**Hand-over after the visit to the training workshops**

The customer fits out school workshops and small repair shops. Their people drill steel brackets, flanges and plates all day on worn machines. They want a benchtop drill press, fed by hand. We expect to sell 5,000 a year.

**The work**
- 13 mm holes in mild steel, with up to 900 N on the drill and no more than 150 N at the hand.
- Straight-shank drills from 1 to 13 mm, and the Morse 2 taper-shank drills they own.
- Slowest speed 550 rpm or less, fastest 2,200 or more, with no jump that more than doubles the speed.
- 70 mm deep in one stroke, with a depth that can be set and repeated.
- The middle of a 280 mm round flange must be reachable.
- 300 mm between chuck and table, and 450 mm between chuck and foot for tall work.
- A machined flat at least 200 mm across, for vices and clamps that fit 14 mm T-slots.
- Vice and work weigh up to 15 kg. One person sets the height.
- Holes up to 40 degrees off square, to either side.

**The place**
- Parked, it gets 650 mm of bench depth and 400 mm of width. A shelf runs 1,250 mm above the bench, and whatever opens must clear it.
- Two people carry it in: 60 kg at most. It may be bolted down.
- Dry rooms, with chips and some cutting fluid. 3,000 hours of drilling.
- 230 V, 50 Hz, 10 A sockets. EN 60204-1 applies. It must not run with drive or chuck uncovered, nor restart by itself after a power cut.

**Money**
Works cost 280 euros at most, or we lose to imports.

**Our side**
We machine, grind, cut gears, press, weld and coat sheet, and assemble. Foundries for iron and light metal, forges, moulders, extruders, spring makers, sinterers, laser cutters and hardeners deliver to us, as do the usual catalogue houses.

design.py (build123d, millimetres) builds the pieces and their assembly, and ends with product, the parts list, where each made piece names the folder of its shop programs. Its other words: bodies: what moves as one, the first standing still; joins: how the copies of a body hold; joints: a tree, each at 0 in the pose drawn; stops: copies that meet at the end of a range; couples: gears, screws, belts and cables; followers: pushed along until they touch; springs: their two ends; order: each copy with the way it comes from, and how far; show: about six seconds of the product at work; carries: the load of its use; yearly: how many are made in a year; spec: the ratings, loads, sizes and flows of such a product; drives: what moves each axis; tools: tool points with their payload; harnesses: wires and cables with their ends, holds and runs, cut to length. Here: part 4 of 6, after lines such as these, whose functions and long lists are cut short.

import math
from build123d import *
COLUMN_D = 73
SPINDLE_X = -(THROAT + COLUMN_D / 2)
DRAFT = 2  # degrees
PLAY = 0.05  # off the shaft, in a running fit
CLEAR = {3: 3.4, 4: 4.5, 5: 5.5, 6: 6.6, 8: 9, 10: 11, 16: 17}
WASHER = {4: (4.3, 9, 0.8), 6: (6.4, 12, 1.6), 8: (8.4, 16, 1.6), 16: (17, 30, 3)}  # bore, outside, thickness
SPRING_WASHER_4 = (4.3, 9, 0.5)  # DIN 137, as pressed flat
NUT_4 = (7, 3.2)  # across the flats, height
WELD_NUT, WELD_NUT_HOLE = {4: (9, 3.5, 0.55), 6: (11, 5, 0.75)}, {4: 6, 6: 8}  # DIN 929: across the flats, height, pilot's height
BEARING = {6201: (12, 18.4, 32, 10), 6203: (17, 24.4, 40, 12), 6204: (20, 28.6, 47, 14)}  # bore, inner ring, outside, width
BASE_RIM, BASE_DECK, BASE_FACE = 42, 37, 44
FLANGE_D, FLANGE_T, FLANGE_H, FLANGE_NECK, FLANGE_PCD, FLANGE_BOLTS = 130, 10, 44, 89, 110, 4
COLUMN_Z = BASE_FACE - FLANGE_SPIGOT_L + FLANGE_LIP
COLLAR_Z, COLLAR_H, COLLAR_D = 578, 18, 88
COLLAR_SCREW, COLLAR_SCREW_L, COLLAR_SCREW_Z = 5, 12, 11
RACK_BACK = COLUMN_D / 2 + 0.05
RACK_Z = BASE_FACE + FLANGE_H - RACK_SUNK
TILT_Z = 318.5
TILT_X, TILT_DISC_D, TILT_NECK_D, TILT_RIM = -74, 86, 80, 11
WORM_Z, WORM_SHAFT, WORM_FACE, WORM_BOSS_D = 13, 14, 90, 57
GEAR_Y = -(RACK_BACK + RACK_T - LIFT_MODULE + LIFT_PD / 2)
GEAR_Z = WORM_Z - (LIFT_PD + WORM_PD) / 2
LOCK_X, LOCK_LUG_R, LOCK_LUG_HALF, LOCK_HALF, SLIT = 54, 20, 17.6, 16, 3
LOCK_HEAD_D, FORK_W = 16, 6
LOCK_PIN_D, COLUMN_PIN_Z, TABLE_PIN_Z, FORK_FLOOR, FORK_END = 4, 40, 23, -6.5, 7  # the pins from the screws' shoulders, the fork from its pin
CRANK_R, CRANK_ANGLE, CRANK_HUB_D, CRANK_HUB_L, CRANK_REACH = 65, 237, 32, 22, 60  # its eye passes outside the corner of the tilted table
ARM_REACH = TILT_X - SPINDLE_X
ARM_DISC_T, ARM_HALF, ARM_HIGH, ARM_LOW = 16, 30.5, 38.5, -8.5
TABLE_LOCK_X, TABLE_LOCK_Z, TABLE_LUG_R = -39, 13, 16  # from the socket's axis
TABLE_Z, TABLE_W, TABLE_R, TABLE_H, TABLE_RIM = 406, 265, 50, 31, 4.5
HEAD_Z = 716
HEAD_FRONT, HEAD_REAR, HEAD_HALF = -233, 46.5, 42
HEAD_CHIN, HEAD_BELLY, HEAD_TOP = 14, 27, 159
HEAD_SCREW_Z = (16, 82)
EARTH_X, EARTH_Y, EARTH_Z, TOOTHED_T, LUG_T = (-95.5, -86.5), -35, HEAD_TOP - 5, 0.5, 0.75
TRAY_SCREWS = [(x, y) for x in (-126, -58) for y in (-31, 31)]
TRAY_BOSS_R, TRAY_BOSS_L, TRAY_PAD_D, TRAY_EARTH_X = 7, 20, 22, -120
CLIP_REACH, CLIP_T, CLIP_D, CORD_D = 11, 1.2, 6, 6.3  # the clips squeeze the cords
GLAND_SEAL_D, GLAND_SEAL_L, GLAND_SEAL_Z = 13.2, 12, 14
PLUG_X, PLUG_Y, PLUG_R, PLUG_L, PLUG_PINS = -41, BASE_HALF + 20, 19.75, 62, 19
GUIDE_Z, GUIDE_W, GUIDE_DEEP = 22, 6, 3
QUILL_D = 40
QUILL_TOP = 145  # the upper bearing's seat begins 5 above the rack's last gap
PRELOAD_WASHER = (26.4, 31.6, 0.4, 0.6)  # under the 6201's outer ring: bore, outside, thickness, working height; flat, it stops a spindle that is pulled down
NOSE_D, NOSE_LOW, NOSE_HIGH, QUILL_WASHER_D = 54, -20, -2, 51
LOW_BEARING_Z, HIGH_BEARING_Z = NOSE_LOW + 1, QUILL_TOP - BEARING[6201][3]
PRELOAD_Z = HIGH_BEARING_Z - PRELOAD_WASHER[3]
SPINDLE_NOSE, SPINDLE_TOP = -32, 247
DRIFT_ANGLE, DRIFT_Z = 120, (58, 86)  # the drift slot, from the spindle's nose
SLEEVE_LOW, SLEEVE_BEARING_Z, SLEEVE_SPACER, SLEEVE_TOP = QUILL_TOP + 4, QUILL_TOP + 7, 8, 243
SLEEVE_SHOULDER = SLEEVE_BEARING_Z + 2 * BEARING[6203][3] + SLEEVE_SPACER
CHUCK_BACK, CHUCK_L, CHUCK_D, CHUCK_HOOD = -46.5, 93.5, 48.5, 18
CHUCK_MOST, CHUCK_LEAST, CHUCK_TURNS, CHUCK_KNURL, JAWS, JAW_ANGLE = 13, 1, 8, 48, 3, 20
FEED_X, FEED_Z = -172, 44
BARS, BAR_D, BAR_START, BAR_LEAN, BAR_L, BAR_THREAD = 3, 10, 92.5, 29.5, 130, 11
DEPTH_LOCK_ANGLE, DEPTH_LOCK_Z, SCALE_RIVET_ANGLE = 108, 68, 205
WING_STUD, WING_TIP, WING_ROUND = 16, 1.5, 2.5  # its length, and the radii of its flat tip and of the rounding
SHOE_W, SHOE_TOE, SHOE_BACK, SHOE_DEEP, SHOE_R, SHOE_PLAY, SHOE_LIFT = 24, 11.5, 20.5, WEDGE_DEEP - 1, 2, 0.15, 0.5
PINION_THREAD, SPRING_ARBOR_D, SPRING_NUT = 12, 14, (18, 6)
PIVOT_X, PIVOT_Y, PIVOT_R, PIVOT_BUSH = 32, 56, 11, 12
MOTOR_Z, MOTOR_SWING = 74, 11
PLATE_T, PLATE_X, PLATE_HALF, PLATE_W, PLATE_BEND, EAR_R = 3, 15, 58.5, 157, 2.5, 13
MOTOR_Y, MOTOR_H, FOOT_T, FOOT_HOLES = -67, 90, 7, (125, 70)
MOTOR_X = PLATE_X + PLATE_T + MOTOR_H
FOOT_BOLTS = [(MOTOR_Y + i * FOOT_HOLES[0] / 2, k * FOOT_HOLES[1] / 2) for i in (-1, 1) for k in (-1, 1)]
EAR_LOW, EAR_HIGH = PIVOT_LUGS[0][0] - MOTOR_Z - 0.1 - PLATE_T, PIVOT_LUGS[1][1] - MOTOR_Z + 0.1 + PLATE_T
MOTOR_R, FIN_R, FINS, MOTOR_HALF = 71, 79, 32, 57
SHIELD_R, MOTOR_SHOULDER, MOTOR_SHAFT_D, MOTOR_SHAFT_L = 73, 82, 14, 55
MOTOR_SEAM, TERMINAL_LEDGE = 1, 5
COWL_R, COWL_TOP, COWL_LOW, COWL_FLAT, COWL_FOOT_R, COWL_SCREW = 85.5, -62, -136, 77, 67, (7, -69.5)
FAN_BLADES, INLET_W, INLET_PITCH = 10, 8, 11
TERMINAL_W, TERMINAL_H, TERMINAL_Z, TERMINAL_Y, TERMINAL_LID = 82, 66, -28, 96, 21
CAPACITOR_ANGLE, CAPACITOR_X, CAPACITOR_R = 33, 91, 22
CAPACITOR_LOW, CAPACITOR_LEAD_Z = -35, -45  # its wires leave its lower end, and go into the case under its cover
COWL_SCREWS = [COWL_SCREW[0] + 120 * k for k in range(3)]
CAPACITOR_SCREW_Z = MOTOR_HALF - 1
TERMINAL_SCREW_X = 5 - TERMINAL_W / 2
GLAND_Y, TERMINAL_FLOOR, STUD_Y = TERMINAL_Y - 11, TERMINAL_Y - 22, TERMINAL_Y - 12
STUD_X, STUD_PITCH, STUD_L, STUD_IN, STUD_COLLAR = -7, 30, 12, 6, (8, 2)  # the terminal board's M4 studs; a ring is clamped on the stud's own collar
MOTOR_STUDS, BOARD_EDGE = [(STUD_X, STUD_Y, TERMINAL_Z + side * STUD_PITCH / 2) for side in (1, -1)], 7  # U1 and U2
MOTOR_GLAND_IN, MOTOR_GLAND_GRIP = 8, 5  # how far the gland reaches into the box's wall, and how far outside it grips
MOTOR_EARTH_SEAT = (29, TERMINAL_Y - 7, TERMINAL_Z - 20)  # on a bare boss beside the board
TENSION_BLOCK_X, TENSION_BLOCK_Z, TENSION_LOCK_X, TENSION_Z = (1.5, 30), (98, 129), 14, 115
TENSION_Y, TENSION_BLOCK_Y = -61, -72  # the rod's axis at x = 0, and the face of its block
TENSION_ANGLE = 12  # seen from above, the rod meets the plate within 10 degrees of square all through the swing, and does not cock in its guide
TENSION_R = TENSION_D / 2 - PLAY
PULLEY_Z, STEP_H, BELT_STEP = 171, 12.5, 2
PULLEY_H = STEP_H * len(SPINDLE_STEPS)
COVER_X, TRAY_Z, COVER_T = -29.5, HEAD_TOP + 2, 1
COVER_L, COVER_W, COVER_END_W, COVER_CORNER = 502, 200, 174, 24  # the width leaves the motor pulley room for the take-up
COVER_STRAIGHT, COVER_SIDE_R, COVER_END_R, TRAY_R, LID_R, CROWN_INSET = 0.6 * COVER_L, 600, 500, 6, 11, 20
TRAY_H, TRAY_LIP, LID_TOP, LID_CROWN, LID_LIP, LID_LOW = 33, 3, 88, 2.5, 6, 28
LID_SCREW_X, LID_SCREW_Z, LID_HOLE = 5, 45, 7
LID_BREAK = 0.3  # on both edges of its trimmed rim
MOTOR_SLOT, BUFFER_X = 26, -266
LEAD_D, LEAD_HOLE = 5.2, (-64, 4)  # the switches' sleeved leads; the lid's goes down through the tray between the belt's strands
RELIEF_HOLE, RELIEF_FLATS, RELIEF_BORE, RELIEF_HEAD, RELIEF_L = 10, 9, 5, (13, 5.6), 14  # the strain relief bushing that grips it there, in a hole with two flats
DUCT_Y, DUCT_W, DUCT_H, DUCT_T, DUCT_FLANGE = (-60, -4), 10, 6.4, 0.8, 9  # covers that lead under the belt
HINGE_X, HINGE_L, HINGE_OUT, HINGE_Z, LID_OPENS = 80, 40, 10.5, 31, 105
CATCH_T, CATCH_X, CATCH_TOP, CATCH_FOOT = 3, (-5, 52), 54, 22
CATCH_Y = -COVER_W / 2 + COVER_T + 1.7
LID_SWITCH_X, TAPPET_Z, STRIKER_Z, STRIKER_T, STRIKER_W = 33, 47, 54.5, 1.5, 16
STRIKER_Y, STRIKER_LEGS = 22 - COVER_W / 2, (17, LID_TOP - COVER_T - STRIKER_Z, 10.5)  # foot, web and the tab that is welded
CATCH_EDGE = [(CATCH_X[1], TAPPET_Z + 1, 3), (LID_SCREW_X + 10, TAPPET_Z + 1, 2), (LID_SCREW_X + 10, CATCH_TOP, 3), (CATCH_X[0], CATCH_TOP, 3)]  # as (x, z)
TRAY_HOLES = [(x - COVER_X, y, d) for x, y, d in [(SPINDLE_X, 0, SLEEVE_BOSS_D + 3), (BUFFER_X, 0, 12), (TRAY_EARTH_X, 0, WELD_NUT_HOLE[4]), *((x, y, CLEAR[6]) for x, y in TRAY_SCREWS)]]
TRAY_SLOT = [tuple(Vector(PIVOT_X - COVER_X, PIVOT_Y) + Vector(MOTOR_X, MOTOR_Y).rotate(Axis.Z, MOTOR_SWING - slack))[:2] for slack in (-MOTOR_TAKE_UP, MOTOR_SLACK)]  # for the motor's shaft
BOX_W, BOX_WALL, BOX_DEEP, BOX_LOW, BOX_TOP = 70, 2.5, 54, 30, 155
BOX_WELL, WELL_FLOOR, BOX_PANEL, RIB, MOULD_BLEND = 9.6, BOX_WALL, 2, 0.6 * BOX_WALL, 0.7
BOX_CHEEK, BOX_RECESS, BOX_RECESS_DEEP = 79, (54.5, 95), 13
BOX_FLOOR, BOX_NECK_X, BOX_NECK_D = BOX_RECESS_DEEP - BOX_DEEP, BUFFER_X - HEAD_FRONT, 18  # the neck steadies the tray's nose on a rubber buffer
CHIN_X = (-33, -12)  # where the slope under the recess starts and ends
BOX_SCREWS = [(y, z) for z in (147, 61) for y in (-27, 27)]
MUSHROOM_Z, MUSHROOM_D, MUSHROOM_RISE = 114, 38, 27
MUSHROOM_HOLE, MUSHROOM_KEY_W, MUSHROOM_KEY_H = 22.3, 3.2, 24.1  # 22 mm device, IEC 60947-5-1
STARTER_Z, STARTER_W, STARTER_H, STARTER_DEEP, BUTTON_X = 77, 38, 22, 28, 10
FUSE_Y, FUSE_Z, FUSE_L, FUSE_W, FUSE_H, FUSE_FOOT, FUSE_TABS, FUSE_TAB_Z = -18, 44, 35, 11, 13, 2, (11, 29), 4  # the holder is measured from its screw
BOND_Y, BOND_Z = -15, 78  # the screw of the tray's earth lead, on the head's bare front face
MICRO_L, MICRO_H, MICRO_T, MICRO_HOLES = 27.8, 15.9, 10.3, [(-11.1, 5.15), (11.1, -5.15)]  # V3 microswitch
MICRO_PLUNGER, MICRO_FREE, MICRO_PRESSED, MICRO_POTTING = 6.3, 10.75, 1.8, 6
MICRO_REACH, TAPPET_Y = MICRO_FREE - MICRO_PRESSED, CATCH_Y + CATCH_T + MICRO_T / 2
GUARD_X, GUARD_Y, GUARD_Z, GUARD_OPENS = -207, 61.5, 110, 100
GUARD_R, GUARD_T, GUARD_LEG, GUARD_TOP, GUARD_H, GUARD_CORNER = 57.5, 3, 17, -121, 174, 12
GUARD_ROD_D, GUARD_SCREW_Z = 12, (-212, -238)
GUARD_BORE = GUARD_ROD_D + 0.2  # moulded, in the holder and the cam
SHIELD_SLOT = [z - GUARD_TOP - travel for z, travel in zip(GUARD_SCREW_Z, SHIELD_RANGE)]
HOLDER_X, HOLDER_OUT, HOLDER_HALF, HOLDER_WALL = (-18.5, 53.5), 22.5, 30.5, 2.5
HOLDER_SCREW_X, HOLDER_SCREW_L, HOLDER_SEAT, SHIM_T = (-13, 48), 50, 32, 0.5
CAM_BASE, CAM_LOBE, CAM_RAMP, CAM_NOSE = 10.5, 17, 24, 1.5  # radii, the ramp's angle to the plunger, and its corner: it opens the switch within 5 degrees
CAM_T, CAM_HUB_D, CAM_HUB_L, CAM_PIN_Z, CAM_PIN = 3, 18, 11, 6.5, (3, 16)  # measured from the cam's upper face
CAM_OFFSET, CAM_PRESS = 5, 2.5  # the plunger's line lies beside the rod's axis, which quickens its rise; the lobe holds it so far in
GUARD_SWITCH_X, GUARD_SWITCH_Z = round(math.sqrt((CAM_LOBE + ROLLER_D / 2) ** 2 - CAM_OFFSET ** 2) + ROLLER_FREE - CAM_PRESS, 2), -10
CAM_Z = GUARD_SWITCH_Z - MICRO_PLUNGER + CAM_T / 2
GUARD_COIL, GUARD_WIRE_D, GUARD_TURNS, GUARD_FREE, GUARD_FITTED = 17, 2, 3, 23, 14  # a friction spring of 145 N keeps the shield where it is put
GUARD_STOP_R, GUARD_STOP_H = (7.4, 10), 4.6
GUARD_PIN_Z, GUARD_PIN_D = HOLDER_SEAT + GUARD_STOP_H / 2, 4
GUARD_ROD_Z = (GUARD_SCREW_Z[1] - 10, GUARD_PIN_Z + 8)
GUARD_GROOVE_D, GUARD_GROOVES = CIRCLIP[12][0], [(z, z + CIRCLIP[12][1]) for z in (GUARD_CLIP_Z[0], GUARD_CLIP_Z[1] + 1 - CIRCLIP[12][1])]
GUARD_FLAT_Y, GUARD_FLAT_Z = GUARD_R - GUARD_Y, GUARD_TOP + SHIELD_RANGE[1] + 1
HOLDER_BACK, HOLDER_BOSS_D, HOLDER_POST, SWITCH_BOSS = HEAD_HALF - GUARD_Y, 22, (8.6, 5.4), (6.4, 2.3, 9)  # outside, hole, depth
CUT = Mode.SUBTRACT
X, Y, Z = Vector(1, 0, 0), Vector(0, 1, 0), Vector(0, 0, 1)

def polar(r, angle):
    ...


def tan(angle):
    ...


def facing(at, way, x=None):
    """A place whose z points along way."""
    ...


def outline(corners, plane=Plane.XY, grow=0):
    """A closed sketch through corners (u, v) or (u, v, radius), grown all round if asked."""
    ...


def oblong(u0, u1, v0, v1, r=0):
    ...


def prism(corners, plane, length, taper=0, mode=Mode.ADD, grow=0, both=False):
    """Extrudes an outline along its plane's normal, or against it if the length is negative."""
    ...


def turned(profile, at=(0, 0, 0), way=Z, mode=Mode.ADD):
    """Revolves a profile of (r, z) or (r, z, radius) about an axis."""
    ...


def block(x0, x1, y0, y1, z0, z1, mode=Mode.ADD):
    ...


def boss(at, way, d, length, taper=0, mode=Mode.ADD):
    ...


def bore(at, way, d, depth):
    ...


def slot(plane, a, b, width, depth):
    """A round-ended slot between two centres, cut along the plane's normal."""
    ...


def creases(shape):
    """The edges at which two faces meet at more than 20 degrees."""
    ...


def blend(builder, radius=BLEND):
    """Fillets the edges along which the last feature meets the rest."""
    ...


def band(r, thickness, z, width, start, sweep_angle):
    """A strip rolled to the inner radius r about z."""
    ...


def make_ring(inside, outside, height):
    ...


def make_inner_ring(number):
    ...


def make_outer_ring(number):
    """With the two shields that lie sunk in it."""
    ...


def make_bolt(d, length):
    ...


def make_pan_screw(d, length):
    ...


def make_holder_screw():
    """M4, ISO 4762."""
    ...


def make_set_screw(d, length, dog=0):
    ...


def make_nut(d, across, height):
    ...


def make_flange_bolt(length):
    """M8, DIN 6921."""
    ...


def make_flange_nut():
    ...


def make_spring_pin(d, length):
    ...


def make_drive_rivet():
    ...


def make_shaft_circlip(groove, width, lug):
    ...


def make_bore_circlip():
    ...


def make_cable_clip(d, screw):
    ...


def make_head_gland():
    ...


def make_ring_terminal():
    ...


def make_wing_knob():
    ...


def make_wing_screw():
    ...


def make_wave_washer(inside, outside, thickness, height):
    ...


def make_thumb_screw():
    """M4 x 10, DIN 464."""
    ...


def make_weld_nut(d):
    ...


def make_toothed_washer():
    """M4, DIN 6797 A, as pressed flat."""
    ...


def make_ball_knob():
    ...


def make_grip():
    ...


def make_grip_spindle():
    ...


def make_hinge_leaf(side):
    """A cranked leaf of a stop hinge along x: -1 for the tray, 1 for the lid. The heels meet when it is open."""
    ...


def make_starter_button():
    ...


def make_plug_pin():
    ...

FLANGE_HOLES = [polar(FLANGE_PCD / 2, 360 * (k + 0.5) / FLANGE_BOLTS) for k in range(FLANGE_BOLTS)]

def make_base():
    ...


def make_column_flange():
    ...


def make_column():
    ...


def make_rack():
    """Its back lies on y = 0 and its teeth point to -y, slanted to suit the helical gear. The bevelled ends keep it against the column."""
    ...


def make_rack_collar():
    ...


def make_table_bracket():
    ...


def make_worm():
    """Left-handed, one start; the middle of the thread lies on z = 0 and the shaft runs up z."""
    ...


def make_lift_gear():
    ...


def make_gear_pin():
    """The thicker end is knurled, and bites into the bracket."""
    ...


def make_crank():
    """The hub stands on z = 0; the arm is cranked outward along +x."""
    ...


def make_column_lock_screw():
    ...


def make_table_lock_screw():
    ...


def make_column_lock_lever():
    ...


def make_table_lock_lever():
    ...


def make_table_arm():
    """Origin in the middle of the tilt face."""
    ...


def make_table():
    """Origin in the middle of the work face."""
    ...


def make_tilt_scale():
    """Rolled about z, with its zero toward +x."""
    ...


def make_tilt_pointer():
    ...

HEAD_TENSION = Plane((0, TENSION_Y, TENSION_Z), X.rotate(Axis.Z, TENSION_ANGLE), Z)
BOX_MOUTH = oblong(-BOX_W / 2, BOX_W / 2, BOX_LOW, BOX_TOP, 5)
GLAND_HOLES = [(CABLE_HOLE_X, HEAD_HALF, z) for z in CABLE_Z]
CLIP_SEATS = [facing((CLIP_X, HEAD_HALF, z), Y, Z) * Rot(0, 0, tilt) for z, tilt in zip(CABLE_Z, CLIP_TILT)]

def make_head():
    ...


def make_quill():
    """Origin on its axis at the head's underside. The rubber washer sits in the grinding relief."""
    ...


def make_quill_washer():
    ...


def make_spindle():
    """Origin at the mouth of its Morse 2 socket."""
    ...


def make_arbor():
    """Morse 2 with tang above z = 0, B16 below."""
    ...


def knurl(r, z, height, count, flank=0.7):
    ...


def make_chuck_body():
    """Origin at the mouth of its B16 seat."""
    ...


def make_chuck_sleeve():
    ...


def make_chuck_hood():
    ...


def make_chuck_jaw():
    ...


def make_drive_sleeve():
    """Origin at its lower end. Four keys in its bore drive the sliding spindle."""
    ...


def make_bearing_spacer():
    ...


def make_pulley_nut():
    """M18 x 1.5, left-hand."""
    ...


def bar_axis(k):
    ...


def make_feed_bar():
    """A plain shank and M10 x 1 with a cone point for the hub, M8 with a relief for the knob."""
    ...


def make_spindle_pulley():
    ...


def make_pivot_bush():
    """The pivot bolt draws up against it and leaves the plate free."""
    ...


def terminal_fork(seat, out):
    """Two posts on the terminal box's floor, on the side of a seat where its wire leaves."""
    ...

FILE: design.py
def make_motor_case():
    """Origin on the axis between the foot holes; the feet point to -x, the terminal box to +y."""
    h, foot, dome = MOTOR_HALF, FOOT_T - MOTOR_H, MOTOR_HALF + 11
    w, z0, z1 = TERMINAL_W / 2, TERMINAL_Z - TERMINAL_H / 2, TERMINAL_Z + TERMINAL_H / 2
    with BuildPart() as case:
        turned([(8, -82), (24, -82), (SHIELD_R, -74, 3), (SHIELD_R, -h - 2), (MOTOR_R, -h - 2), (MOTOR_R, h + 1), (SHIELD_R, h + 1), (SHIELD_R, dome + 2, 3), (50, dome + 8, 80), (29, dome + 10), (28, MOTOR_SHOULDER, 1.5), (8, MOTOR_SHOULDER)])
        turned(oblong(MOTOR_R - MOTOR_SEAM, SHIELD_R + 1, h + 1, h + 1 + MOTOR_SEAM), mode=CUT)  # the seam under the upper end shield
        for k in range(FINS):
            angle = 360 * k / FINS
            if not (135 < angle < 225 or abs(angle - CAPACITOR_ANGLE) < 26 or abs((angle + 60) % 120 - 60) < 9):
                low = z1 if 55 < angle < 125 else -h
                prism([(MOTOR_R - 2, low), (FIN_R, low), (FIN_R, h - 8, 8), (MOTOR_R - 2, h + 1)], Plane.XZ.rotated((0, 0, angle)), 1.25, both=True)
        for side in (-1, 1):
            prism([(-MOTOR_H, side * 36), (-MOTOR_H, side * 76), (foot, side * 76, 1), (foot, side * 47, 5), (-50, side * 47), (-55, side * 36)], Plane.XY, h, both=True)
        for y, z in FOOT_BOLTS:
            bore((-MOTOR_H, y - MOTOR_Y, z), X, CLEAR[8], FOOT_T)
        for k, angle in enumerate(COWL_SCREWS):
            turn = Plane.XY.rotated((0, 0, 120 * k))
            prism([(68, -8), (82, -6.5, 3), (82, -1.5, 0.8), (80.3, -1.5), (80.3, 1.5), (82, 1.5, 0.8), (82, 6.5, 3), (68, 8)], turn, h, both=True)  # the rib that takes the end shields' screws
            for z, height in ((h + 3, 13), (-78, 11)):
                prism([(58, -13), (83.5, -7.5, 6), (83.5, 7.5, 6), (58, 13)], turn.offset(z), height)
            turned([(0, -68), (2.5, -68), (2.5, h + 16), (4.5, h + 16), (4.5, h + 19.5, 2), (0, h + 19.5)], (*polar(77, 120 * k), 0))
            boss((*polar(68, angle), COWL_SCREW[1]), (*polar(1, angle), 0), 9, COWL_R - 69.15)
            bore((*polar(COWL_R, angle), COWL_SCREW[1]), (*polar(-1, angle), 0), 4, 10)
        prism(oblong(-w, w, z0, z1, 5), Plane.XZ.offset(-TERMINAL_Y), 42)
        prism(oblong(1 - w, w - 1, z1 - 6, z1 + TERMINAL_LEDGE, 1.5), Plane.XZ.offset(-FIN_R - 0.5), 22)  # the ledge above the box, on which the fins end
        prism(oblong(10 - w, w - 3, z0 + 3, z1 - 3, 3), Plane.XZ.offset(-TERMINAL_Y), TERMINAL_Y - TERMINAL_FLOOR, mode=CUT)
        boss(MOTOR_EARTH_SEAT, -Y, 10, MOTOR_EARTH_SEAT[1] - TERMINAL_FLOOR)
        bore(MOTOR_EARTH_SEAT, -Y, 4, 9)
        terminal_fork(MOTOR_EARTH_SEAT, Z)
        bore((-w, GLAND_Y, TERMINAL_Z), X, 12, 11)
        bore((TERMINAL_SCREW_X, TERMINAL_Y, TERMINAL_Z), -Y, 4, 6)
        for z in (-CAPACITOR_SCREW_Z, CAPACITOR_SCREW_Z):
            boss((*polar(MOTOR_R - 2, CAPACITOR_ANGLE), z), (*polar(1, CAPACITOR_ANGLE), 0), 9, SHIELD_R - MOTOR_R + 1.85)
            bore((*polar(SHIELD_R, CAPACITOR_ANGLE), z), (*polar(-1, CAPACITOR_ANGLE), 0), 4, 8)
    return case.part


def make_motor_shaft():
    r, top = (MOTOR_SHAFT_D - 0.02) / 2, MOTOR_SHOULDER + MOTOR_SHAFT_L
    with BuildPart() as shaft:
        turned([(0, -112), (7, -112), (7, -85), (10, -85), (10, -82.1), (7.95, -82.1), (7.95, MOTOR_SHOULDER + 0.1), (10, MOTOR_SHOULDER + 0.1), (10, MOTOR_SHOULDER + 2), (r, MOTOR_SHOULDER + 2), (r, top - 1), (r - 1, top), (0, top)])
        block(6, 8, -8, 8, top - 36, top, CUT)  # flat for the pulley's screw
    return shaft.part


def make_motor_fan():
    with BuildPart() as fan:
        turned([(7, -85), (62, -85), (62, -87), (13, -91), (12, -110), (7, -110)])
        for k in range(FAN_BLADES):
            prism([(11, -86), (66, -86), (66, -108), (58, -118), (32, -118), (11, -100)], Plane.XZ.rotated((0, 0, 360 * k / FAN_BLADES)), 0.9, both=True)
    return fan.part


def make_motor_cowl():
    with BuildPart() as cowl:
        for t, mode in ((0, Mode.ADD), (1, CUT)):
            with BuildPart(mode=mode):
                turned([(0, COWL_TOP), (COWL_R - t, COWL_TOP), (COWL_R - t, COWL_LOW + 17 + t / 2, 16 - t), (COWL_FOOT_R - t, COWL_LOW + 5 + t / 2, 1 + t), (COWL_FOOT_R - 1 - t, COWL_LOW + t, 3 - t), (0, COWL_LOW + t)])
                block(-COWL_R - 1, t - COWL_FLAT, -COWL_R, COWL_R, COWL_LOW, COWL_TOP, CUT)
        with Locations(*[(INLET_PITCH * i, INLET_PITCH * k, COWL_LOW) for i in range(-5, 6) for k in range(-5, 6) if 1.5 < math.hypot(i, k) < 5.05]):  # air inlet
            Box(INLET_W, INLET_W, 4, mode=CUT)
        for angle in COWL_SCREWS:
            bore((*polar(COWL_R, angle), COWL_SCREW[1]), (*polar(-1, angle), 0), CLEAR[4], 2)
    return cowl.part


def make_terminal_board():
    """It keeps the studs off the case, and has the case's origin."""
    half = STUD_PITCH / 2 + BOARD_EDGE
    with BuildPart() as board:
        block(STUD_X - BOARD_EDGE, STUD_X + BOARD_EDGE, TERMINAL_FLOOR, STUD_Y - STUD_COLLAR[1], TERMINAL_Z - half, TERMINAL_Z + half)
        for stud in MOTOR_STUDS:
            bore(stud, -Y, 4, STUD_IN)
            terminal_fork(stud, -X)
    return board.part


def make_terminal_stud():
    """The face of its collar lies on z = 0."""
    with BuildPart() as stud:
        boss((0, 0, -STUD_IN), Z, 4, STUD_IN + STUD_L)
        boss((0, 0, 0), -Z, *STUD_COLLAR)
    return stud.part


def make_terminal_lid():
    """Its flange lies on z = 0; the wall is drawn in round the screw."""
    w, h = TERMINAL_W / 2, TERMINAL_H / 2
    plan = [(4 - w, 4 - h, 10), (w - 4, 4 - h, 10), (w - 4, h - 4, 10), (4 - w, h - 4, 10), (4 - w, 11, 10), (10.5 - w, 4, 5), (10.5 - w, -4, 5), (4 - w, -11, 10)]
    with BuildPart() as flange:
        prism(oblong(-w, w, -h, h, 5), Plane.XY, 1.5)
        fillet(flange.edges().group_by(Axis.Z)[-1], 1.3)
    with BuildPart() as lid:
        prism(plan, Plane.XY, TERMINAL_LID, 13)
        fillet(lid.edges().group_by(Axis.Z)[-1], 4)
        add(flange.part)
        blend(lid, 1)
        prism(plan, Plane.XY, TERMINAL_LID - 2.5, 13, CUT, grow=-1.5)
        bore((TERMINAL_SCREW_X, 0, 0), Z, CLEAR[4], 2)
    return lid.part


def make_capacitor_cover():
    """It stands off the motor along +x."""
    h = CAPACITOR_SCREW_Z - 6

    def hood(t):
        r = CAPACITOR_R - t
        with BuildPart() as shape:
            prism([(50, -r), (CAPACITOR_X + r, -r, r - 0.5), (CAPACITOR_X + r, r, r - 0.5), (50, r)], Plane.XY.offset(t - h), 2 * (h - t))
            ends = shape.edges().group_by(Axis.Z)[0] + shape.edges().group_by(Axis.Z)[-1]
            fillet([edge for edge in ends if edge.center().X > 51], 5 - t)
        return shape.part

    with BuildPart() as cover:
        band(SHIELD_R - 1, 2, -h - 14, 2 * h + 28, -24, 48)
        prism([(-26, -h - 3, 5), (0, -h - 13, 25), (26, -h - 3, 5), (26, h + 3, 5), (0, h + 13, 25), (-26, h + 3, 5)], Plane.YZ, 80, mode=Mode.INTERSECT)
        add(hood(0))
        add(hood(1), mode=CUT)
        Cylinder(SHIELD_R, 160, rotation=(0, 0, 180), mode=CUT)
        for z in (-CAPACITOR_SCREW_Z, CAPACITOR_SCREW_Z):
            bore((60, 0, z), X, CLEAR[4], 20)
    return cover.part


def make_capacitor():
    r = (CAPACITOR_X + CAPACITOR_R - 1 - MOTOR_R) / 2
    with BuildPart() as capacitor:
        turned([(0, CAPACITOR_LOW), (r, CAPACITOR_LOW, 1), (r, 40, 3), (0, 40)], (MOTOR_R + r, 0, 0))
    return capacitor.part


def make_motor_gland():
    with BuildPart() as gland:
        turned([(CLIP_D / 2, -MOTOR_GLAND_IN), (6, -MOTOR_GLAND_IN), (6, 0), (9.5, 0), (9.5, 2), (8.5, 2), (8.5, 10, 3.5), (CLIP_D / 2, 10)])
        knurl(8.5, 2, 4, 30)
    return gland.part


# ======== Belt cover

def cover_plan():
    x, y, end, straight = COVER_L / 2, COVER_W / 2, COVER_END_W / 2, COVER_STRAIGHT / 2
    half = [(straight, -y, COVER_SIDE_R), (x - 5, -end, COVER_CORNER), (x + 1, 0, COVER_END_R), (x - 5, end, COVER_CORNER), (straight, y, COVER_SIDE_R)]
    return half + [(-u, -v, r) for u, v, r in half]


def cover_wall(section):
    """Sweeps a section, given as (outward, z), round the cover's plan."""
    rim = outline(cover_plan()).face().outer_wire()
    start, along = rim @ 0, rim % 0
    out = along.cross(Z) * math.copysign(1, along.cross(Z).dot(start))
    sweep(outline(section, Plane(start, out, out.cross(Z))), rim)


def drawn_tray():
    t, r = COVER_T, TRAY_R
    with BuildPart() as tray:
        cover_wall([(-r - 2, 0), (0, 0, r), (0, TRAY_H - t, 2), (TRAY_LIP, TRAY_H - t), (TRAY_LIP, TRAY_H), (-t, TRAY_H, 2 + t), (-t, t, r - t), (-r - 2, t)])
        prism(cover_plan(), Plane.XY, t, grow=-r - 1)
    return tray.part


def relief_hole():
    """The outline of the strain relief's hole: a circle between two flats, each side of it in two arcs."""
    r, half = RELIEF_HOLE / 2, math.degrees(math.asin(RELIEF_FLATS / RELIEF_HOLE))
    corner = r / math.cos(math.radians(half / 2))
    side = [polar(r, -half), (*polar(corner, -half / 2), r), (*polar(corner, half / 2), r), polar(r, half)]
    return [(LEAD_HOLE[0] - COVER_X + way * x, LEAD_HOLE[1] + way * y, *arc) for way in (1, -1) for x, y, *arc in side]


def make_tray():
    with BuildPart() as tray:
        add(drawn_tray())
        slot(Plane.XY, *TRAY_SLOT, MOTOR_SLOT, COVER_T)
        for x, y, d in TRAY_HOLES:
            bore((x, y, 0), Z, d, COVER_T)
        prism(relief_hole(), Plane.XY, COVER_T, mode=CUT)
    return tray.part


def drawn_lid():
    t, r, crown = COVER_T, LID_R, CROWN_INSET
    with BuildPart() as lid:
        cover_wall([(-r - 2, LID_TOP), (0, LID_TOP, r), (0, TRAY_H + t, 2), (LID_LIP, TRAY_H + t, 2 + t), (LID_LIP, LID_LOW), (LID_LIP - t, LID_LOW), (LID_LIP - t, TRAY_H, 2), (-t, TRAY_H, 2 + t),
                    (-t, LID_TOP - t, r - t), (-r - 2, LID_TOP - t)])
        prism(cover_plan(), Plane.XY.offset(LID_TOP - t), t, grow=-r - 1)
        prism(cover_plan(), Plane.XY.offset(LID_TOP), LID_CROWN, 55, grow=-crown)
        prism(cover_plan(), Plane.XY.offset(LID_TOP - t), LID_CROWN, 55, CUT, grow=-crown - 0.3)
    return lid.part


def make_lid():
    with BuildPart() as lid:
        add(drawn_lid())
        chamfer(lid.edges().group_by(Axis.Z)[0], LID_BREAK)
        bore((LID_SCREW_X, -COVER_W / 2, LID_SCREW_Z), Y, LID_HOLE, COVER_T)
    return lid.part


LID_SWITCH = facing((LID_SWITCH_X, CATCH_Y + CATCH_T, TAPPET_Z - MICRO_REACH), Y, -X)


def make_lid_catch():
    """Stands on the tray's floor; takes the lid's screw and its switch."""
    y, z, t, (x0, x1) = CATCH_Y, COVER_T, CATCH_T, CATCH_X
    toe = y + CATCH_FOOT
    with BuildPart() as catch:
        prism([(y, CATCH_TOP), (y, z, 2 * t), (toe, z), (toe, z + t), (y + t, z + t, t), (y + t, CATCH_TOP)], Plane.YZ.offset(x0), x1 - x0)
        prism([(x0, 0), (x1, 0)] + CATCH_EDGE, Plane.XZ, COVER_W, mode=Mode.INTERSECT)
        prism([(x0, y), (x1, y), (x1, toe, t), (x0, toe, t)], Plane.XY, CATCH_TOP, mode=Mode.INTERSECT)
        bore((LID_SCREW_X, y, LID_SCREW_Z), Y, WELD_NUT_HOLE[6], t)
        for hole in MICRO_HOLES:
            bore((LID_SWITCH * Pos(hole)).position, -Y, 3, t)
    return catch.part


def make_cable_duct():
    """A hat section along y, spot-welded to the tray's floor."""
    t, w, toe = DUCT_T, DUCT_W / 2, DUCT_W / 2 + DUCT_FLANGE
    half = [(w - t, DUCT_H - t, t), (w - t, 0, 2 * t), (toe, 0), (toe, t), (w, t, t), (w, DUCT_H, 2 * t)]
    with BuildPart() as duct:
        prism(half + [(-x, *rest) for x, *rest in reversed(half)], Plane.XZ.offset(-DUCT_Y[1]), DUCT_Y[1] - DUCT_Y[0])
        prism(oblong(-toe, toe, *DUCT_Y, 2 * t), Plane.XY, DUCT_H, mode=Mode.INTERSECT)
    return duct.part


def make_lid_striker():
    """Hangs from the lid; the bolt in its foot is set to press the switch, and locked by a nut."""
    t, y, z, (foot, web, tab) = STRIKER_T, STRIKER_Y, STRIKER_Z, STRIKER_LEGS
    with BuildPart() as striker:
        prism([(y - foot, z), (y, z, 2 * t), (y, z + web, 2 * t), (y - tab, z + web), (y - tab, z + web - t), (y - t, z + web - t, t), (y - t, z + t, t), (y - foot, z + t)], Plane.YZ, STRIKER_W / 2, both=True)
        fillet([edge for edge in striker.edges().filter_by(Axis.Z) if edge.length < 2 * t], t)
        bore((0, TAPPET_Y, z), Z, WELD_NUT_HOLE[4], t)
    return striker.part


# ======== Switch box and chuck guard

BOX_CHIN = [(CHIN_X[0], BOX_RECESS[0] - 0.5), (CHIN_X[1], BOX_LOW), (CHIN_X[1], 0), (BOX_DEEP, 0), (BOX_DEEP, 2 * BOX_TOP), (-BOX_DEEP, 2 * BOX_TOP)]


def box_well(y, z, wall=0):
    """The outline of a screw's well, or of the thin wall round it, which runs square into the side of the box and, at the top, into its roof."""
    half, side, roof = BOX_WELL / 2 + wall, math.copysign(1, y), z > STARTER_Z
    near, far, low, high = y - side * half, y + side * (half + wall), z - half, z + half + wall * roof
    return [(near, low, half - 0.2), (far, low, 2), (far, high, 2), (near, high, 2 if roof else half - 0.2)][::int(side)]


def switch_box_room():
    """The recess has a thinner wall than the cheeks that it joins, so that they do not sink."""
    floor, roof = (size - BOX_WALL + BOX_PANEL for size in (BOX_FLOOR, BOX_RECESS[1]))
    with BuildPart() as room:
        prism(BOX_MOUTH, Plane.YZ, -BOX_DEEP, 1, grow=-BOX_WALL)
        prism([(floor, BOX_RECESS[0]), *BOX_CHIN, (-BOX_DEEP, roof + 0.5), (floor, roof)], Plane.XZ, BOX_W, mode=Mode.INTERSECT, grow=-BOX_WALL, both=True)
        for y, z in BOX_SCREWS:
            prism(box_well(y, z, RIB), Plane.YZ, -BOX_DEEP, -0.6, CUT)
        fillet([edge for edge in creases(room.part) if edge.center().X < -1], MOULD_BLEND)
    return room.part


def make_switch_box():
    """Open toward +x. The start and stop buttons lie sunk between its cheeks."""
    cheek, floor = BOX_W / 2 - BOX_WALL + BOX_FLOOR * tan(1), BOX_FLOOR
    with BuildPart() as recess:
        prism(oblong(-cheek, cheek, BOX_LOW, BOX_RECESS[1] + 0.25, 2), Plane.YZ.offset(-BOX_DEEP - 1), BOX_RECESS_DEEP + 1, 1)
        fillet(recess.edges().group_by(Axis.X)[-1], MOULD_BLEND)
    with BuildPart() as box:
        prism(BOX_MOUTH, Plane.YZ, -BOX_DEEP, 1)
        prism([(floor, BOX_RECESS[0]), *BOX_CHIN, (-BOX_DEEP, BOX_CHEEK)], Plane.XZ, BOX_W, mode=Mode.INTERSECT, both=True)
        fillet([edge for edge in box.edges().filter_by(Axis.Y) if BOX_LOW + 5 < edge.center().Z < BOX_TOP - 5], 2)
        fillet([edge for edge in creases(box.part) if edge.center().X < -1], 1.5)
        add(recess.part, mode=CUT)
        boss((BOX_NECK_X, 0, BOX_TOP - 2), Z, BOX_NECK_D, TRAY_Z - BOX_TOP, DRAFT)
        blend(box, MOULD_BLEND)
        add(switch_box_room(), mode=CUT)
        turned([(0, 0), (BOX_NECK_D / 2 - BOX_WALL, 0, MOULD_BLEND), (BOX_NECK_D / 2 - RIB, TRAY_Z - BOX_TOP), (0, TRAY_Z - BOX_TOP)], (BOX_NECK_X, 0, BOX_TOP), mode=CUT)
        bore((-BOX_DEEP, 0, MUSHROOM_Z), X, MUSHROOM_HOLE, BOX_WALL + 1)
        key = oblong(-MUSHROOM_KEY_W / 2, MUSHROOM_KEY_W / 2, MUSHROOM_Z, MUSHROOM_Z + MUSHROOM_KEY_H - MUSHROOM_HOLE / 2, 0.5)
        prism(key, Plane.YZ.offset(-BOX_DEEP), BOX_WALL + 1, mode=CUT)
        prism(oblong(-STARTER_W / 2, STARTER_W / 2, STARTER_Z - STARTER_H / 2, STARTER_Z + STARTER_H / 2, MOULD_BLEND), Plane.YZ.offset(floor), BOX_WALL, mode=CUT, both=True)
        for y, z in BOX_SCREWS:
            with BuildPart(mode=CUT) as well:
                prism(box_well(y, z), Plane.YZ.offset(-WELL_FLOOR), -BOX_DEEP, -0.6)
                fillet(well.edges().group_by(Axis.X)[-1], MOULD_BLEND)
            bore((0, y, z), -X, CLEAR[4], WELL_FLOOR)
    return box.part


GUARD_SWITCH = facing((GUARD_SWITCH_X, CAM_OFFSET - MICRO_T / 2, GUARD_SWITCH_Z), Y, -Z)
SWITCH_SEATS = [(GUARD_SWITCH * Pos(x, y, MICRO_T)).position for x, y in MICRO_HOLES]
HOLDER_MOUTH = oblong(*HOLDER_X, -HOLDER_HALF, HOLDER_HALF, 5)


def guard_holder_room():
    mouth, deep = Plane.XZ.offset(-HOLDER_BACK), HOLDER_OUT - HOLDER_BACK
    with BuildPart() as room:
        prism(HOLDER_MOUTH, mouth, HOLDER_WALL - deep, 1, grow=-HOLDER_WALL)
        for x in HOLDER_SCREW_X:  # a screw runs down each end wall
            r = math.copysign(HOLDER_POST[0] / 2, x)
            prism([(x + 2 * r, r), (x - r, r, 4), (x - r, -r, 4), (x + 2 * r, -r)], mouth, -deep, -0.6, CUT)
        fillet([edge for edge in creases(room.part) if edge.bounding_box().size.Y > 1], 0.8)
        for seat in SWITCH_SEATS:
            boss(seat, Y, SWITCH_BOSS[0], HOLDER_OUT, -1, CUT)
        fillet(room.edges().group_by(Axis.Y)[-1], MOULD_BLEND)
    return room.part

def make_guard_holder():
    """A box, open toward the head, that bears the rod and hides its cam and switch."""
    deep, roof, high = HOLDER_OUT - HOLDER_BACK, Plane.XY.offset(HOLDER_HALF), HOLDER_SEAT - HOLDER_HALF + GUARD_STOP_H
    _, pilot, depth = SWITCH_BOSS
    with BuildPart() as stops:  # a wall round the rod, between whose ends its pin swings
        (inside, outside), lean = GUARD_STOP_R, high * tan(1)
        section = [(inside, HOLDER_HALF), (outside, HOLDER_HALF), (outside - lean, HOLDER_HALF + high), (inside + lean, HOLDER_HALF + high)]
        revolve(outline(section, Plane.XZ), Axis.Z, 360 - GUARD_OPENS)
        for angle in (0, -GUARD_OPENS):
            prism(oblong(0, HOLDER_BOSS_D, -GUARD_PIN_D / 2, GUARD_PIN_D / 2), roof.rotated((0, 0, angle)), high, mode=CUT)
        fillet([edge for edge in stops.edges() if edge.bounding_box().size.Z > 1], 0.4)
    with BuildPart() as holder:
        prism(HOLDER_MOUTH, Plane.XZ.offset(-HOLDER_BACK), -deep, 1)
        fillet(holder.edges().group_by(Axis.Y)[-1], 2)
        for way in (Z, -Z):
            boss(way * (HOLDER_HALF - 2), way, HOLDER_BOSS_D, HOLDER_SEAT - HOLDER_HALF + 2, DRAFT)
            blend(holder, MOULD_BLEND)
        add(stops.part)
        blend(holder, MOULD_BLEND)
        add(guard_holder_room(), mode=CUT)
        for x in HOLDER_SCREW_X:
            boss((x, HOLDER_BACK, 0), Y, HOLDER_POST[1], deep, 0.6, CUT)
        for seat in SWITCH_SEATS:
            turned([(0, 0), (pilot / 2, 0), (pilot / 2, depth, MOULD_BLEND), (0, depth)], seat, Y, CUT)
        bore((0, 0, -HOLDER_SEAT), Z, GUARD_BORE, 2 * HOLDER_SEAT)
        for way in (Z, -Z):
            turned([(0, 0), (GUARD_ROD_D / 2 + 0.5, 0), (0, GUARD_ROD_D / 2 + 0.5)], way * HOLDER_SEAT, -way, CUT)
    return holder.part


def make_guard_rod():
    """The shield is clamped to its flat; the cross holes take the stop pin and the cam's pin."""
    r, (low, top) = GUARD_ROD_D / 2, GUARD_ROD_Z
    with BuildPart() as rod:
        turned([(0, low), (r - 1, low), (r, low + 1), (r, top - 1), (r - 1, top), (0, top)])
        for groove in GUARD_GROOVES:
            turned(oblong(GUARD_GROOVE_D / 2, r, *groove), mode=CUT)
        block(-r, r, -r, GUARD_FLAT_Y, low, GUARD_FLAT_Z, CUT)
        for z in GUARD_SCREW_Z:
            bore((0, -r, z), Y, 4, 2 * r)
        bore((-r, 0, GUARD_PIN_Z), X, GUARD_PIN_D, 2 * r)
        bore((0, -r, CAM_Z - CAM_PIN_Z), Y, CAM_PIN[0], 2 * r)
    return rod.part


def make_guard_cam(drilled=True):
    """Origin in its upper face. The ramp presses the switch open as the shield leaves its place, and the lobe keeps it so to the far stop."""
    ramp = lambda y: (CAM_BASE / math.cos(math.radians(CAM_RAMP)) + y * tan(CAM_RAMP), y)
    flanks = outline([(*ramp(-CAM_BASE / tan(CAM_RAMP / 2)), CAM_BASE), ramp(2 * CAM_LOBE), (-CAM_BASE, 2 * CAM_LOBE)])
    with BuildSketch() as lobe:
        Circle(CAM_LOBE)
        add(flanks, mode=Mode.INTERSECT)
        fillet([corner for corner in lobe.vertices() if corner.Y > 1], CAM_NOSE)
    with BuildPart() as cam:
        extrude(lobe.sketch, CAM_T, dir=-Z, taper=0.6)
        boss((0, 0, 0), -Z, CAM_HUB_D, CAM_HUB_L, 0.6)
        blend(cam, MOULD_BLEND)
        boss((0, 0, -CAM_HUB_L), Z, GUARD_BORE, CAM_HUB_L, -0.6, CUT)
        if drilled:
            bore((0, -CAM_HUB_D / 2, -CAM_PIN_Z), Y, CAM_PIN[0], CAM_HUB_D)
    return cam.part


def make_guard_spring():
    return make_ring(GUARD_COIL - 2 * GUARD_WIRE_D, GUARD_COIL, GUARD_FITTED)


def make_chuck_shield():
    """Origin on the spindle's axis at its upper edge."""
    r, inner = GUARD_R, GUARD_R - GUARD_T
    with BuildPart() as shield:
        prism([(GUARD_LEG, r), (-r, r, r), (-r, -r, r), (GUARD_LEG, -r), (GUARD_LEG, -inner), (-inner, -inner, inner), (-inner, inner, inner), (GUARD_LEG, inner)], Plane.XY, -GUARD_H)
        fillet(shield.edges().filter_by(Axis.Y).group_by(Axis.X)[-1], GUARD_CORNER)
        slot(Plane.XZ.offset(-r), *[(GUARD_X - SPINDLE_X, z) for z in SHIELD_SLOT], CLEAR[4], 5)
    return shield.part


# ======== Where the modules stand

HEAD = Pos(0, 0, HEAD_Z)
SPINDLE = HEAD * Pos(SPINDLE_X, 0, 0)
CHUCK = SPINDLE * Pos(0, 0, CHUCK_BACK) * Rot(0, 0, DRIFT_ANGLE)
FEED = HEAD * facing((FEED_X, 0, FEED_Z), -Y, X)
MOUNT = HEAD * Pos(PIVOT_X, PIVOT_Y, MOTOR_Z) * Rot(0, 0, MOTOR_SWING)
MOTOR = MOUNT * Pos(MOTOR_X, MOTOR_Y, 0)
TERMINAL = MOTOR * facing((0, TERMINAL_Y, TERMINAL_Z), Y, X)
CAPACITOR = MOTOR * Rot(0, 0, CAPACITOR_ANGLE)
GLAND = MOTOR * facing((-TERMINAL_W / 2, GLAND_Y, TERMINAL_Z), -X)
BELT_SPAN = Vector(MOTOR.position.X - SPINDLE_X, MOTOR.position.Y)
COVER = HEAD * Pos(COVER_X, 0, TRAY_Z)
STRIKER = COVER * Pos(LID_SWITCH_X - MICRO_PLUNGER, 0, 0)
HINGE = COVER * Pos(0, COVER_W / 2 + HINGE_OUT, HINGE_Z)
LID_SCREW = COVER * facing((LID_SCREW_X, -COVER_W / 2, LID_SCREW_Z), -Y)
BOX = HEAD * Pos(HEAD_FRONT, 0, 0)
FUSE = BOX * facing((0, FUSE_Y, FUSE_Z), -X, Y)
MUSHROOM = BOX * facing((-BOX_DEEP, 0, MUSHROOM_Z), -X, Y)
STARTER = BOX * facing((BOX_RECESS_DEEP - BOX_DEEP, 0, STARTER_Z), -X, Y)
GUARD = HEAD * Pos(GUARD_X, GUARD_Y, GUARD_Z)
SHIELD_SCREWS = [GUARD * facing((0, GUARD_FLAT_Y - GUARD_T - 0.38, z), -Y, X) for z in GUARD_SCREW_Z]
BRACKET = Pos(0, 0, TILT_Z)
WORM = BRACKET * facing((0, GEAR_Y, WORM_Z), -Y, -Z)
GEAR = BRACKET * facing((0, GEAR_Y, GEAR_Z), X, Y)
CRANK = BRACKET * facing((0, -WORM_FACE - 0.2, WORM_Z), -Y, X) * Rot(0, 0, CRANK_ANGLE)
GRIP = CRANK * Pos(CRANK_R, 0, CRANK_REACH)
ARM = BRACKET * Pos(TILT_X, 0, 0)
TILT_BOLT = ARM * facing((-ARM_DISC_T - WASHER[16][2], 0, 0), -X, Z)
TABLE = Pos(SPINDLE_X, 0, TABLE_Z)
COLUMN_LOCK = BRACKET * facing((LOCK_X, LOCK_HALF, 0), Y, -Z) * Rot(0, 0, -1.5)
TABLE_LOCK = ARM * facing((TABLE_LOCK_X - ARM_REACH, -LOCK_HALF, TABLE_LOCK_Z), -Y, -Z) * Rot(0, 0, 4)
COLUMN_FORK, TABLE_FORK, LEVER = COLUMN_LOCK * Pos(0, 0, COLUMN_PIN_Z), TABLE_LOCK * Pos(0, 0, TABLE_PIN_Z), facing((0, 0, 0), X, -Z)
DEPTH_LOCK = FEED * facing((*polar(SHOE_BACK + WING_STUD, DEPTH_LOCK_ANGLE), DEPTH_LOCK_Z), (*polar(1, DEPTH_LOCK_ANGLE), 0), Z) * Rot(0, 0, 90)
SHOE = FEED * Pos(0, 0, DEPTH_LOCK_Z) * Rot(0, 0, DEPTH_LOCK_ANGLE)
TENSION = HEAD * HEAD_TENSION.location
TENSION_TIP_Y = TENSION_Y + (TENSION_LOCK_X - WING_TIP) * tan(TENSION_ANGLE) - (TENSION_R + WING_ROUND) / math.cos(math.radians(TENSION_ANGLE)) + WING_ROUND
TENSION_LOCK = HEAD * facing((TENSION_LOCK_X, TENSION_TIP_Y - WING_STUD, TENSION_Z), -Y, X) * Rot(0, 0, 122)
PLUG = facing((PLUG_X, PLUG_Y, PLUG_R), X, Y)
HEAD_GLANDS = [HEAD * facing(hole, Y, X) for hole in GLAND_HOLES]
CLIPS = [HEAD * seat for seat in CLIP_SEATS]
STRAIN_RELIEF = HEAD * Pos(*LEAD_HOLE, TRAY_Z + COVER_T)
STUDS = [MOTOR * facing(stud, Y, -X) for stud in MOTOR_STUDS]
# The seats of the earth screws, from which the wires leave along x: cord and motor cable on the head, both ends of the tray's lead, and the motor
EARTHS = [*[HEAD * facing((x, EARTH_Y, EARTH_Z), Z, Y) for x in EARTH_X], HEAD * facing((TRAY_EARTH_X, 0, TRAY_Z), -Z, -X), BOX * facing((0, BOND_Y, BOND_Z), -X, Z),
          MOTOR * facing(MOTOR_EARTH_SEAT, Y, Z)]


def spot(place, x=0, y=0, z=0):
    """A point of a module, in the product's coordinates."""
    return [round(v, 3) for v in (place * Pos(x, y, z)).position]


def toward(place, x=0, y=0, z=1):
    """A direction of a module, in the product's coordinates."""
    return [round(v, 5) for v in (place * Pos(x, y, z)).position - place.position]


def up(z):
    return Pos(0, 0, z)


if __name__ == "__main__":
    washer_8, bolt_8, foot_bolt, pivot_bolt, screw_4 = make_ring(*WASHER[8]), make_bolt(8, 25), make_flange_bolt(25), make_flange_bolt(16), make_pan_screw(4, 8)
    washer_6, screw_6, screw_4_short, screw_4_long = make_ring(*WASHER[6]), make_pan_screw(6, 12), make_pan_screw(4, 6), make_pan_screw(4, 10)
    wing, stud, rivet, pin_5 = make_wing_knob(), make_wing_screw(), make_drive_rivet(), make_spring_pin(5, 20)
    bar, knob, jaw, button, terminal = make_feed_bar(), make_ball_knob(), make_chuck_jaw(), make_starter_button(), make_ring_terminal()
    inner_6203, outer_6203, bore_circlip, circlip_12 = make_inner_ring(6203), make_outer_ring(6203), make_bore_circlip(), make_shaft_circlip(11.5, 1.8, 3.3)
    clip, plug_pin, weld_nut_4 = make_cable_clip(CLIP_D, 4), make_plug_pin(), make_weld_nut(4)
    gland, gland_seal, terminal_stud, spring_washer = make_head_gland(), make_ring(CLIP_D, GLAND_SEAL_D, GLAND_SEAL_L), make_terminal_stud(), make_ring(*SPRING_WASHER_4)
    set_screw_8, set_screw_6, spring_nut, pad = make_set_screw(8, 10), make_set_screw(6, 10), make_nut(PINION_THREAD, *SPRING_NUT), make_ring(CLEAR[6], TRAY_PAD_D, TRAY_Z - HEAD_TOP)
    tray_leaf, lid_leaf, bush, flange_nut = make_hinge_leaf(-1), make_hinge_leaf(1), make_pivot_bush(), make_flange_nut()
    screw_3, tapping_screw, holder_screw = make_pan_screw(3, 14), make_pan_screw(2.9, 16), make_holder_screw()
    lock_pin, toothed_washer, tray_screw = make_spring_pin(LOCK_PIN_D, LOCK_HEAD_D), make_toothed_washer(), make_pan_screw(6, 16)
    washer_4, nut_4, shim, thumb_screw = make_ring(*WASHER[4]), make_nut(4, *NUT_4), make_ring(12.1, 18, SHIM_T), make_thumb_screw()
    flange_holes = [Pos(x, y, BASE_FACE + FLANGE_T) for x, y in FLANGE_HOLES]
    foot_holes = [MOUNT * facing((PLATE_X, y, z), -X, Y) for y, z in FOOT_BOLTS]
    ears = [MOUNT * facing((0, 0, EAR_LOW - 0.1), -Z, X), MOUNT * up(EAR_HIGH + 0.1)]
    tray_holes = [HEAD * Pos(*at, TRAY_Z + COVER_T) for at in TRAY_SCREWS]
    bars = [FEED * facing(*bar_axis(k)) for k in range(BARS)]
    sleeve_bearings = [SPINDLE * up(z) for z in (SLEEVE_BEARING_Z, SLEEVE_SHOULDER - BEARING[6203][3])]
    switches = [COVER * LID_SWITCH, GUARD * GUARD_SWITCH]
    assembly = Compound(children=[
        make_base(),  # Base-1
        up(BASE_FACE) * make_column_flange(),  # Column flange-1
        up(COLUMN_Z) * make_column(),  # Column-1
        *[hole * washer_8 for hole in flange_holes],  # Flange washer
        *[hole * up(WASHER[8][2]) * bolt_8 for hole in flange_holes],  # Flange bolt
        Pos(0, -RACK_BACK, RACK_Z) * make_rack(),  # Rack-1
        up(COLLAR_Z) * make_rack_collar(),  # Rack collar-1
        facing(((COLUMN_D - PLAY) / 2 + COLLAR_SCREW_L, 0, COLLAR_Z + COLLAR_SCREW_Z), X) * make_pan_screw(COLLAR_SCREW, COLLAR_SCREW_L),  # Collar screw-1
        BRACKET * make_table_bracket(),  # Table bracket-1
        WORM * make_worm(),  # Worm-1
        GEAR * make_lift_gear(),  # Lift gear-1
        GEAR * make_gear_pin(),  # Gear pin-1
        CRANK * make_crank(),  # Crank-1
        CRANK * Rot(0, 0, -CRANK_ANGLE) * facing(((WORM_SHAFT - PLAY) / 2 + 8.5, 0, CRANK_HUB_L / 2), X) * set_screw_6,  # Crank screw-1
        GRIP * make_grip_spindle(),  # Grip spindle-1
        GRIP * make_grip(),  # Crank grip-1
        COLUMN_LOCK * make_column_lock_screw(),  # Column lock screw-1
        TABLE_LOCK * make_table_lock_screw(),  # Table lock screw-1
        *[place * facing((0, LOCK_HEAD_D / 2, 0), Y) * lock_pin for place in (COLUMN_FORK, TABLE_FORK)],  # Lock pin
        COLUMN_FORK * LEVER * make_column_lock_lever(),  # Column lock lever-1
        TABLE_FORK * LEVER * make_table_lock_lever(),  # Table lock lever-1
        ARM * facing((0.3, 0, 0), X, -Y) * make_tilt_scale(),  # Tilt scale-1
        ARM * make_table_arm(),  # Table arm-1
        ARM * facing((-0.3, 0, 0), -X, -Y) * make_tilt_pointer(),  # Tilt pointer-1
        TILT_BOLT * up(-WASHER[16][2]) * make_ring(*WASHER[16]),  # Tilt washer-1
        TILT_BOLT * make_bolt(16, 35),  # Tilt bolt-1
        TABLE * make_table(),  # Table-1
        HEAD * make_head(),  # Head-1
        *[HEAD * facing((0, (PLAY - COLUMN_D) / 2 - 10, z), -Y) * set_screw_8 for z in HEAD_SCREW_Z],  # Head screw
        SPINDLE * make_quill(),  # Quill-1
        SPINDLE * up(NOSE_HIGH) * make_quill_washer(),  # Quill washer-1
        SPINDLE * up(LOW_BEARING_Z) * make_outer_ring(6204),  # Lower bearing outer-1
        SPINDLE * up(LOW_BEARING_Z) * make_inner_ring(6204),  # Lower bearing inner-1
        SPINDLE * up(PRELOAD_Z) * make_wave_washer(*PRELOAD_WASHER),  # Preload washer-1
        SPINDLE * up(HIGH_BEARING_Z) * make_outer_ring(6201),  # Upper bearing outer-1
        SPINDLE * up(HIGH_BEARING_Z) * make_inner_ring(6201),  # Upper bearing inner-1
        SPINDLE * up(QUILL_TOP) * circlip_12,  # Spindle circlip-1
        SPINDLE * up(SPINDLE_NOSE) * Rot(0, 0, DRIFT_ANGLE) * make_spindle(),  # Spindle-1
        SPINDLE * up(SPINDLE_NOSE) * Rot(0, 0, DRIFT_ANGLE) * make_arbor(),  # Arbor-1
        CHUCK * make_chuck_body(),  # Chuck body-1
        CHUCK * make_chuck_sleeve(),  # Chuck sleeve-1
        CHUCK * make_chuck_hood(),  # Chuck hood-1
        *[CHUCK * Rot(0, 0, 360 * k / JAWS) * jaw for k in range(JAWS)],  # Chuck jaw
        SPINDLE * facing((0, QUILL_D / 2 - GUIDE_DEEP + 35.3, GUIDE_Z), Y) * make_set_screw(8, 35, 4),  # Guide screw-1
        SPINDLE * facing((0, HEAD_HALF, GUIDE_Z), Y, X) * make_nut(8, 13, 6.8),  # Guide nut-1
        SPINDLE * up(SLEEVE_LOW) * Rot(0, 0, DRIFT_ANGLE) * make_drive_sleeve(),  # Drive sleeve-1
        *[place * outer_6203 for place in sleeve_bearings],  # Sleeve bearing outer
        *[place * inner_6203 for place in sleeve_bearings],  # Sleeve bearing inner
        sleeve_bearings[1] * up(-SLEEVE_SPACER) * make_bearing_spacer(),  # Bearing spacer-1
        sleeve_bearings[0] * up(-1) * make_shaft_circlip(16.2, 2.3, 3.8),  # Sleeve circlip-1
        *[SPINDLE * up(z) * bore_circlip for z in (SLEEVE_BEARING_Z - 1.75, SLEEVE_SHOULDER)],  # Bore circlip
        SPINDLE * up(PULLEY_Z) * make_spindle_pulley(),  # Spindle pulley-1
        SPINDLE * up(PULLEY_Z + PULLEY_H) * make_pulley_nut(),  # Pulley nut-1
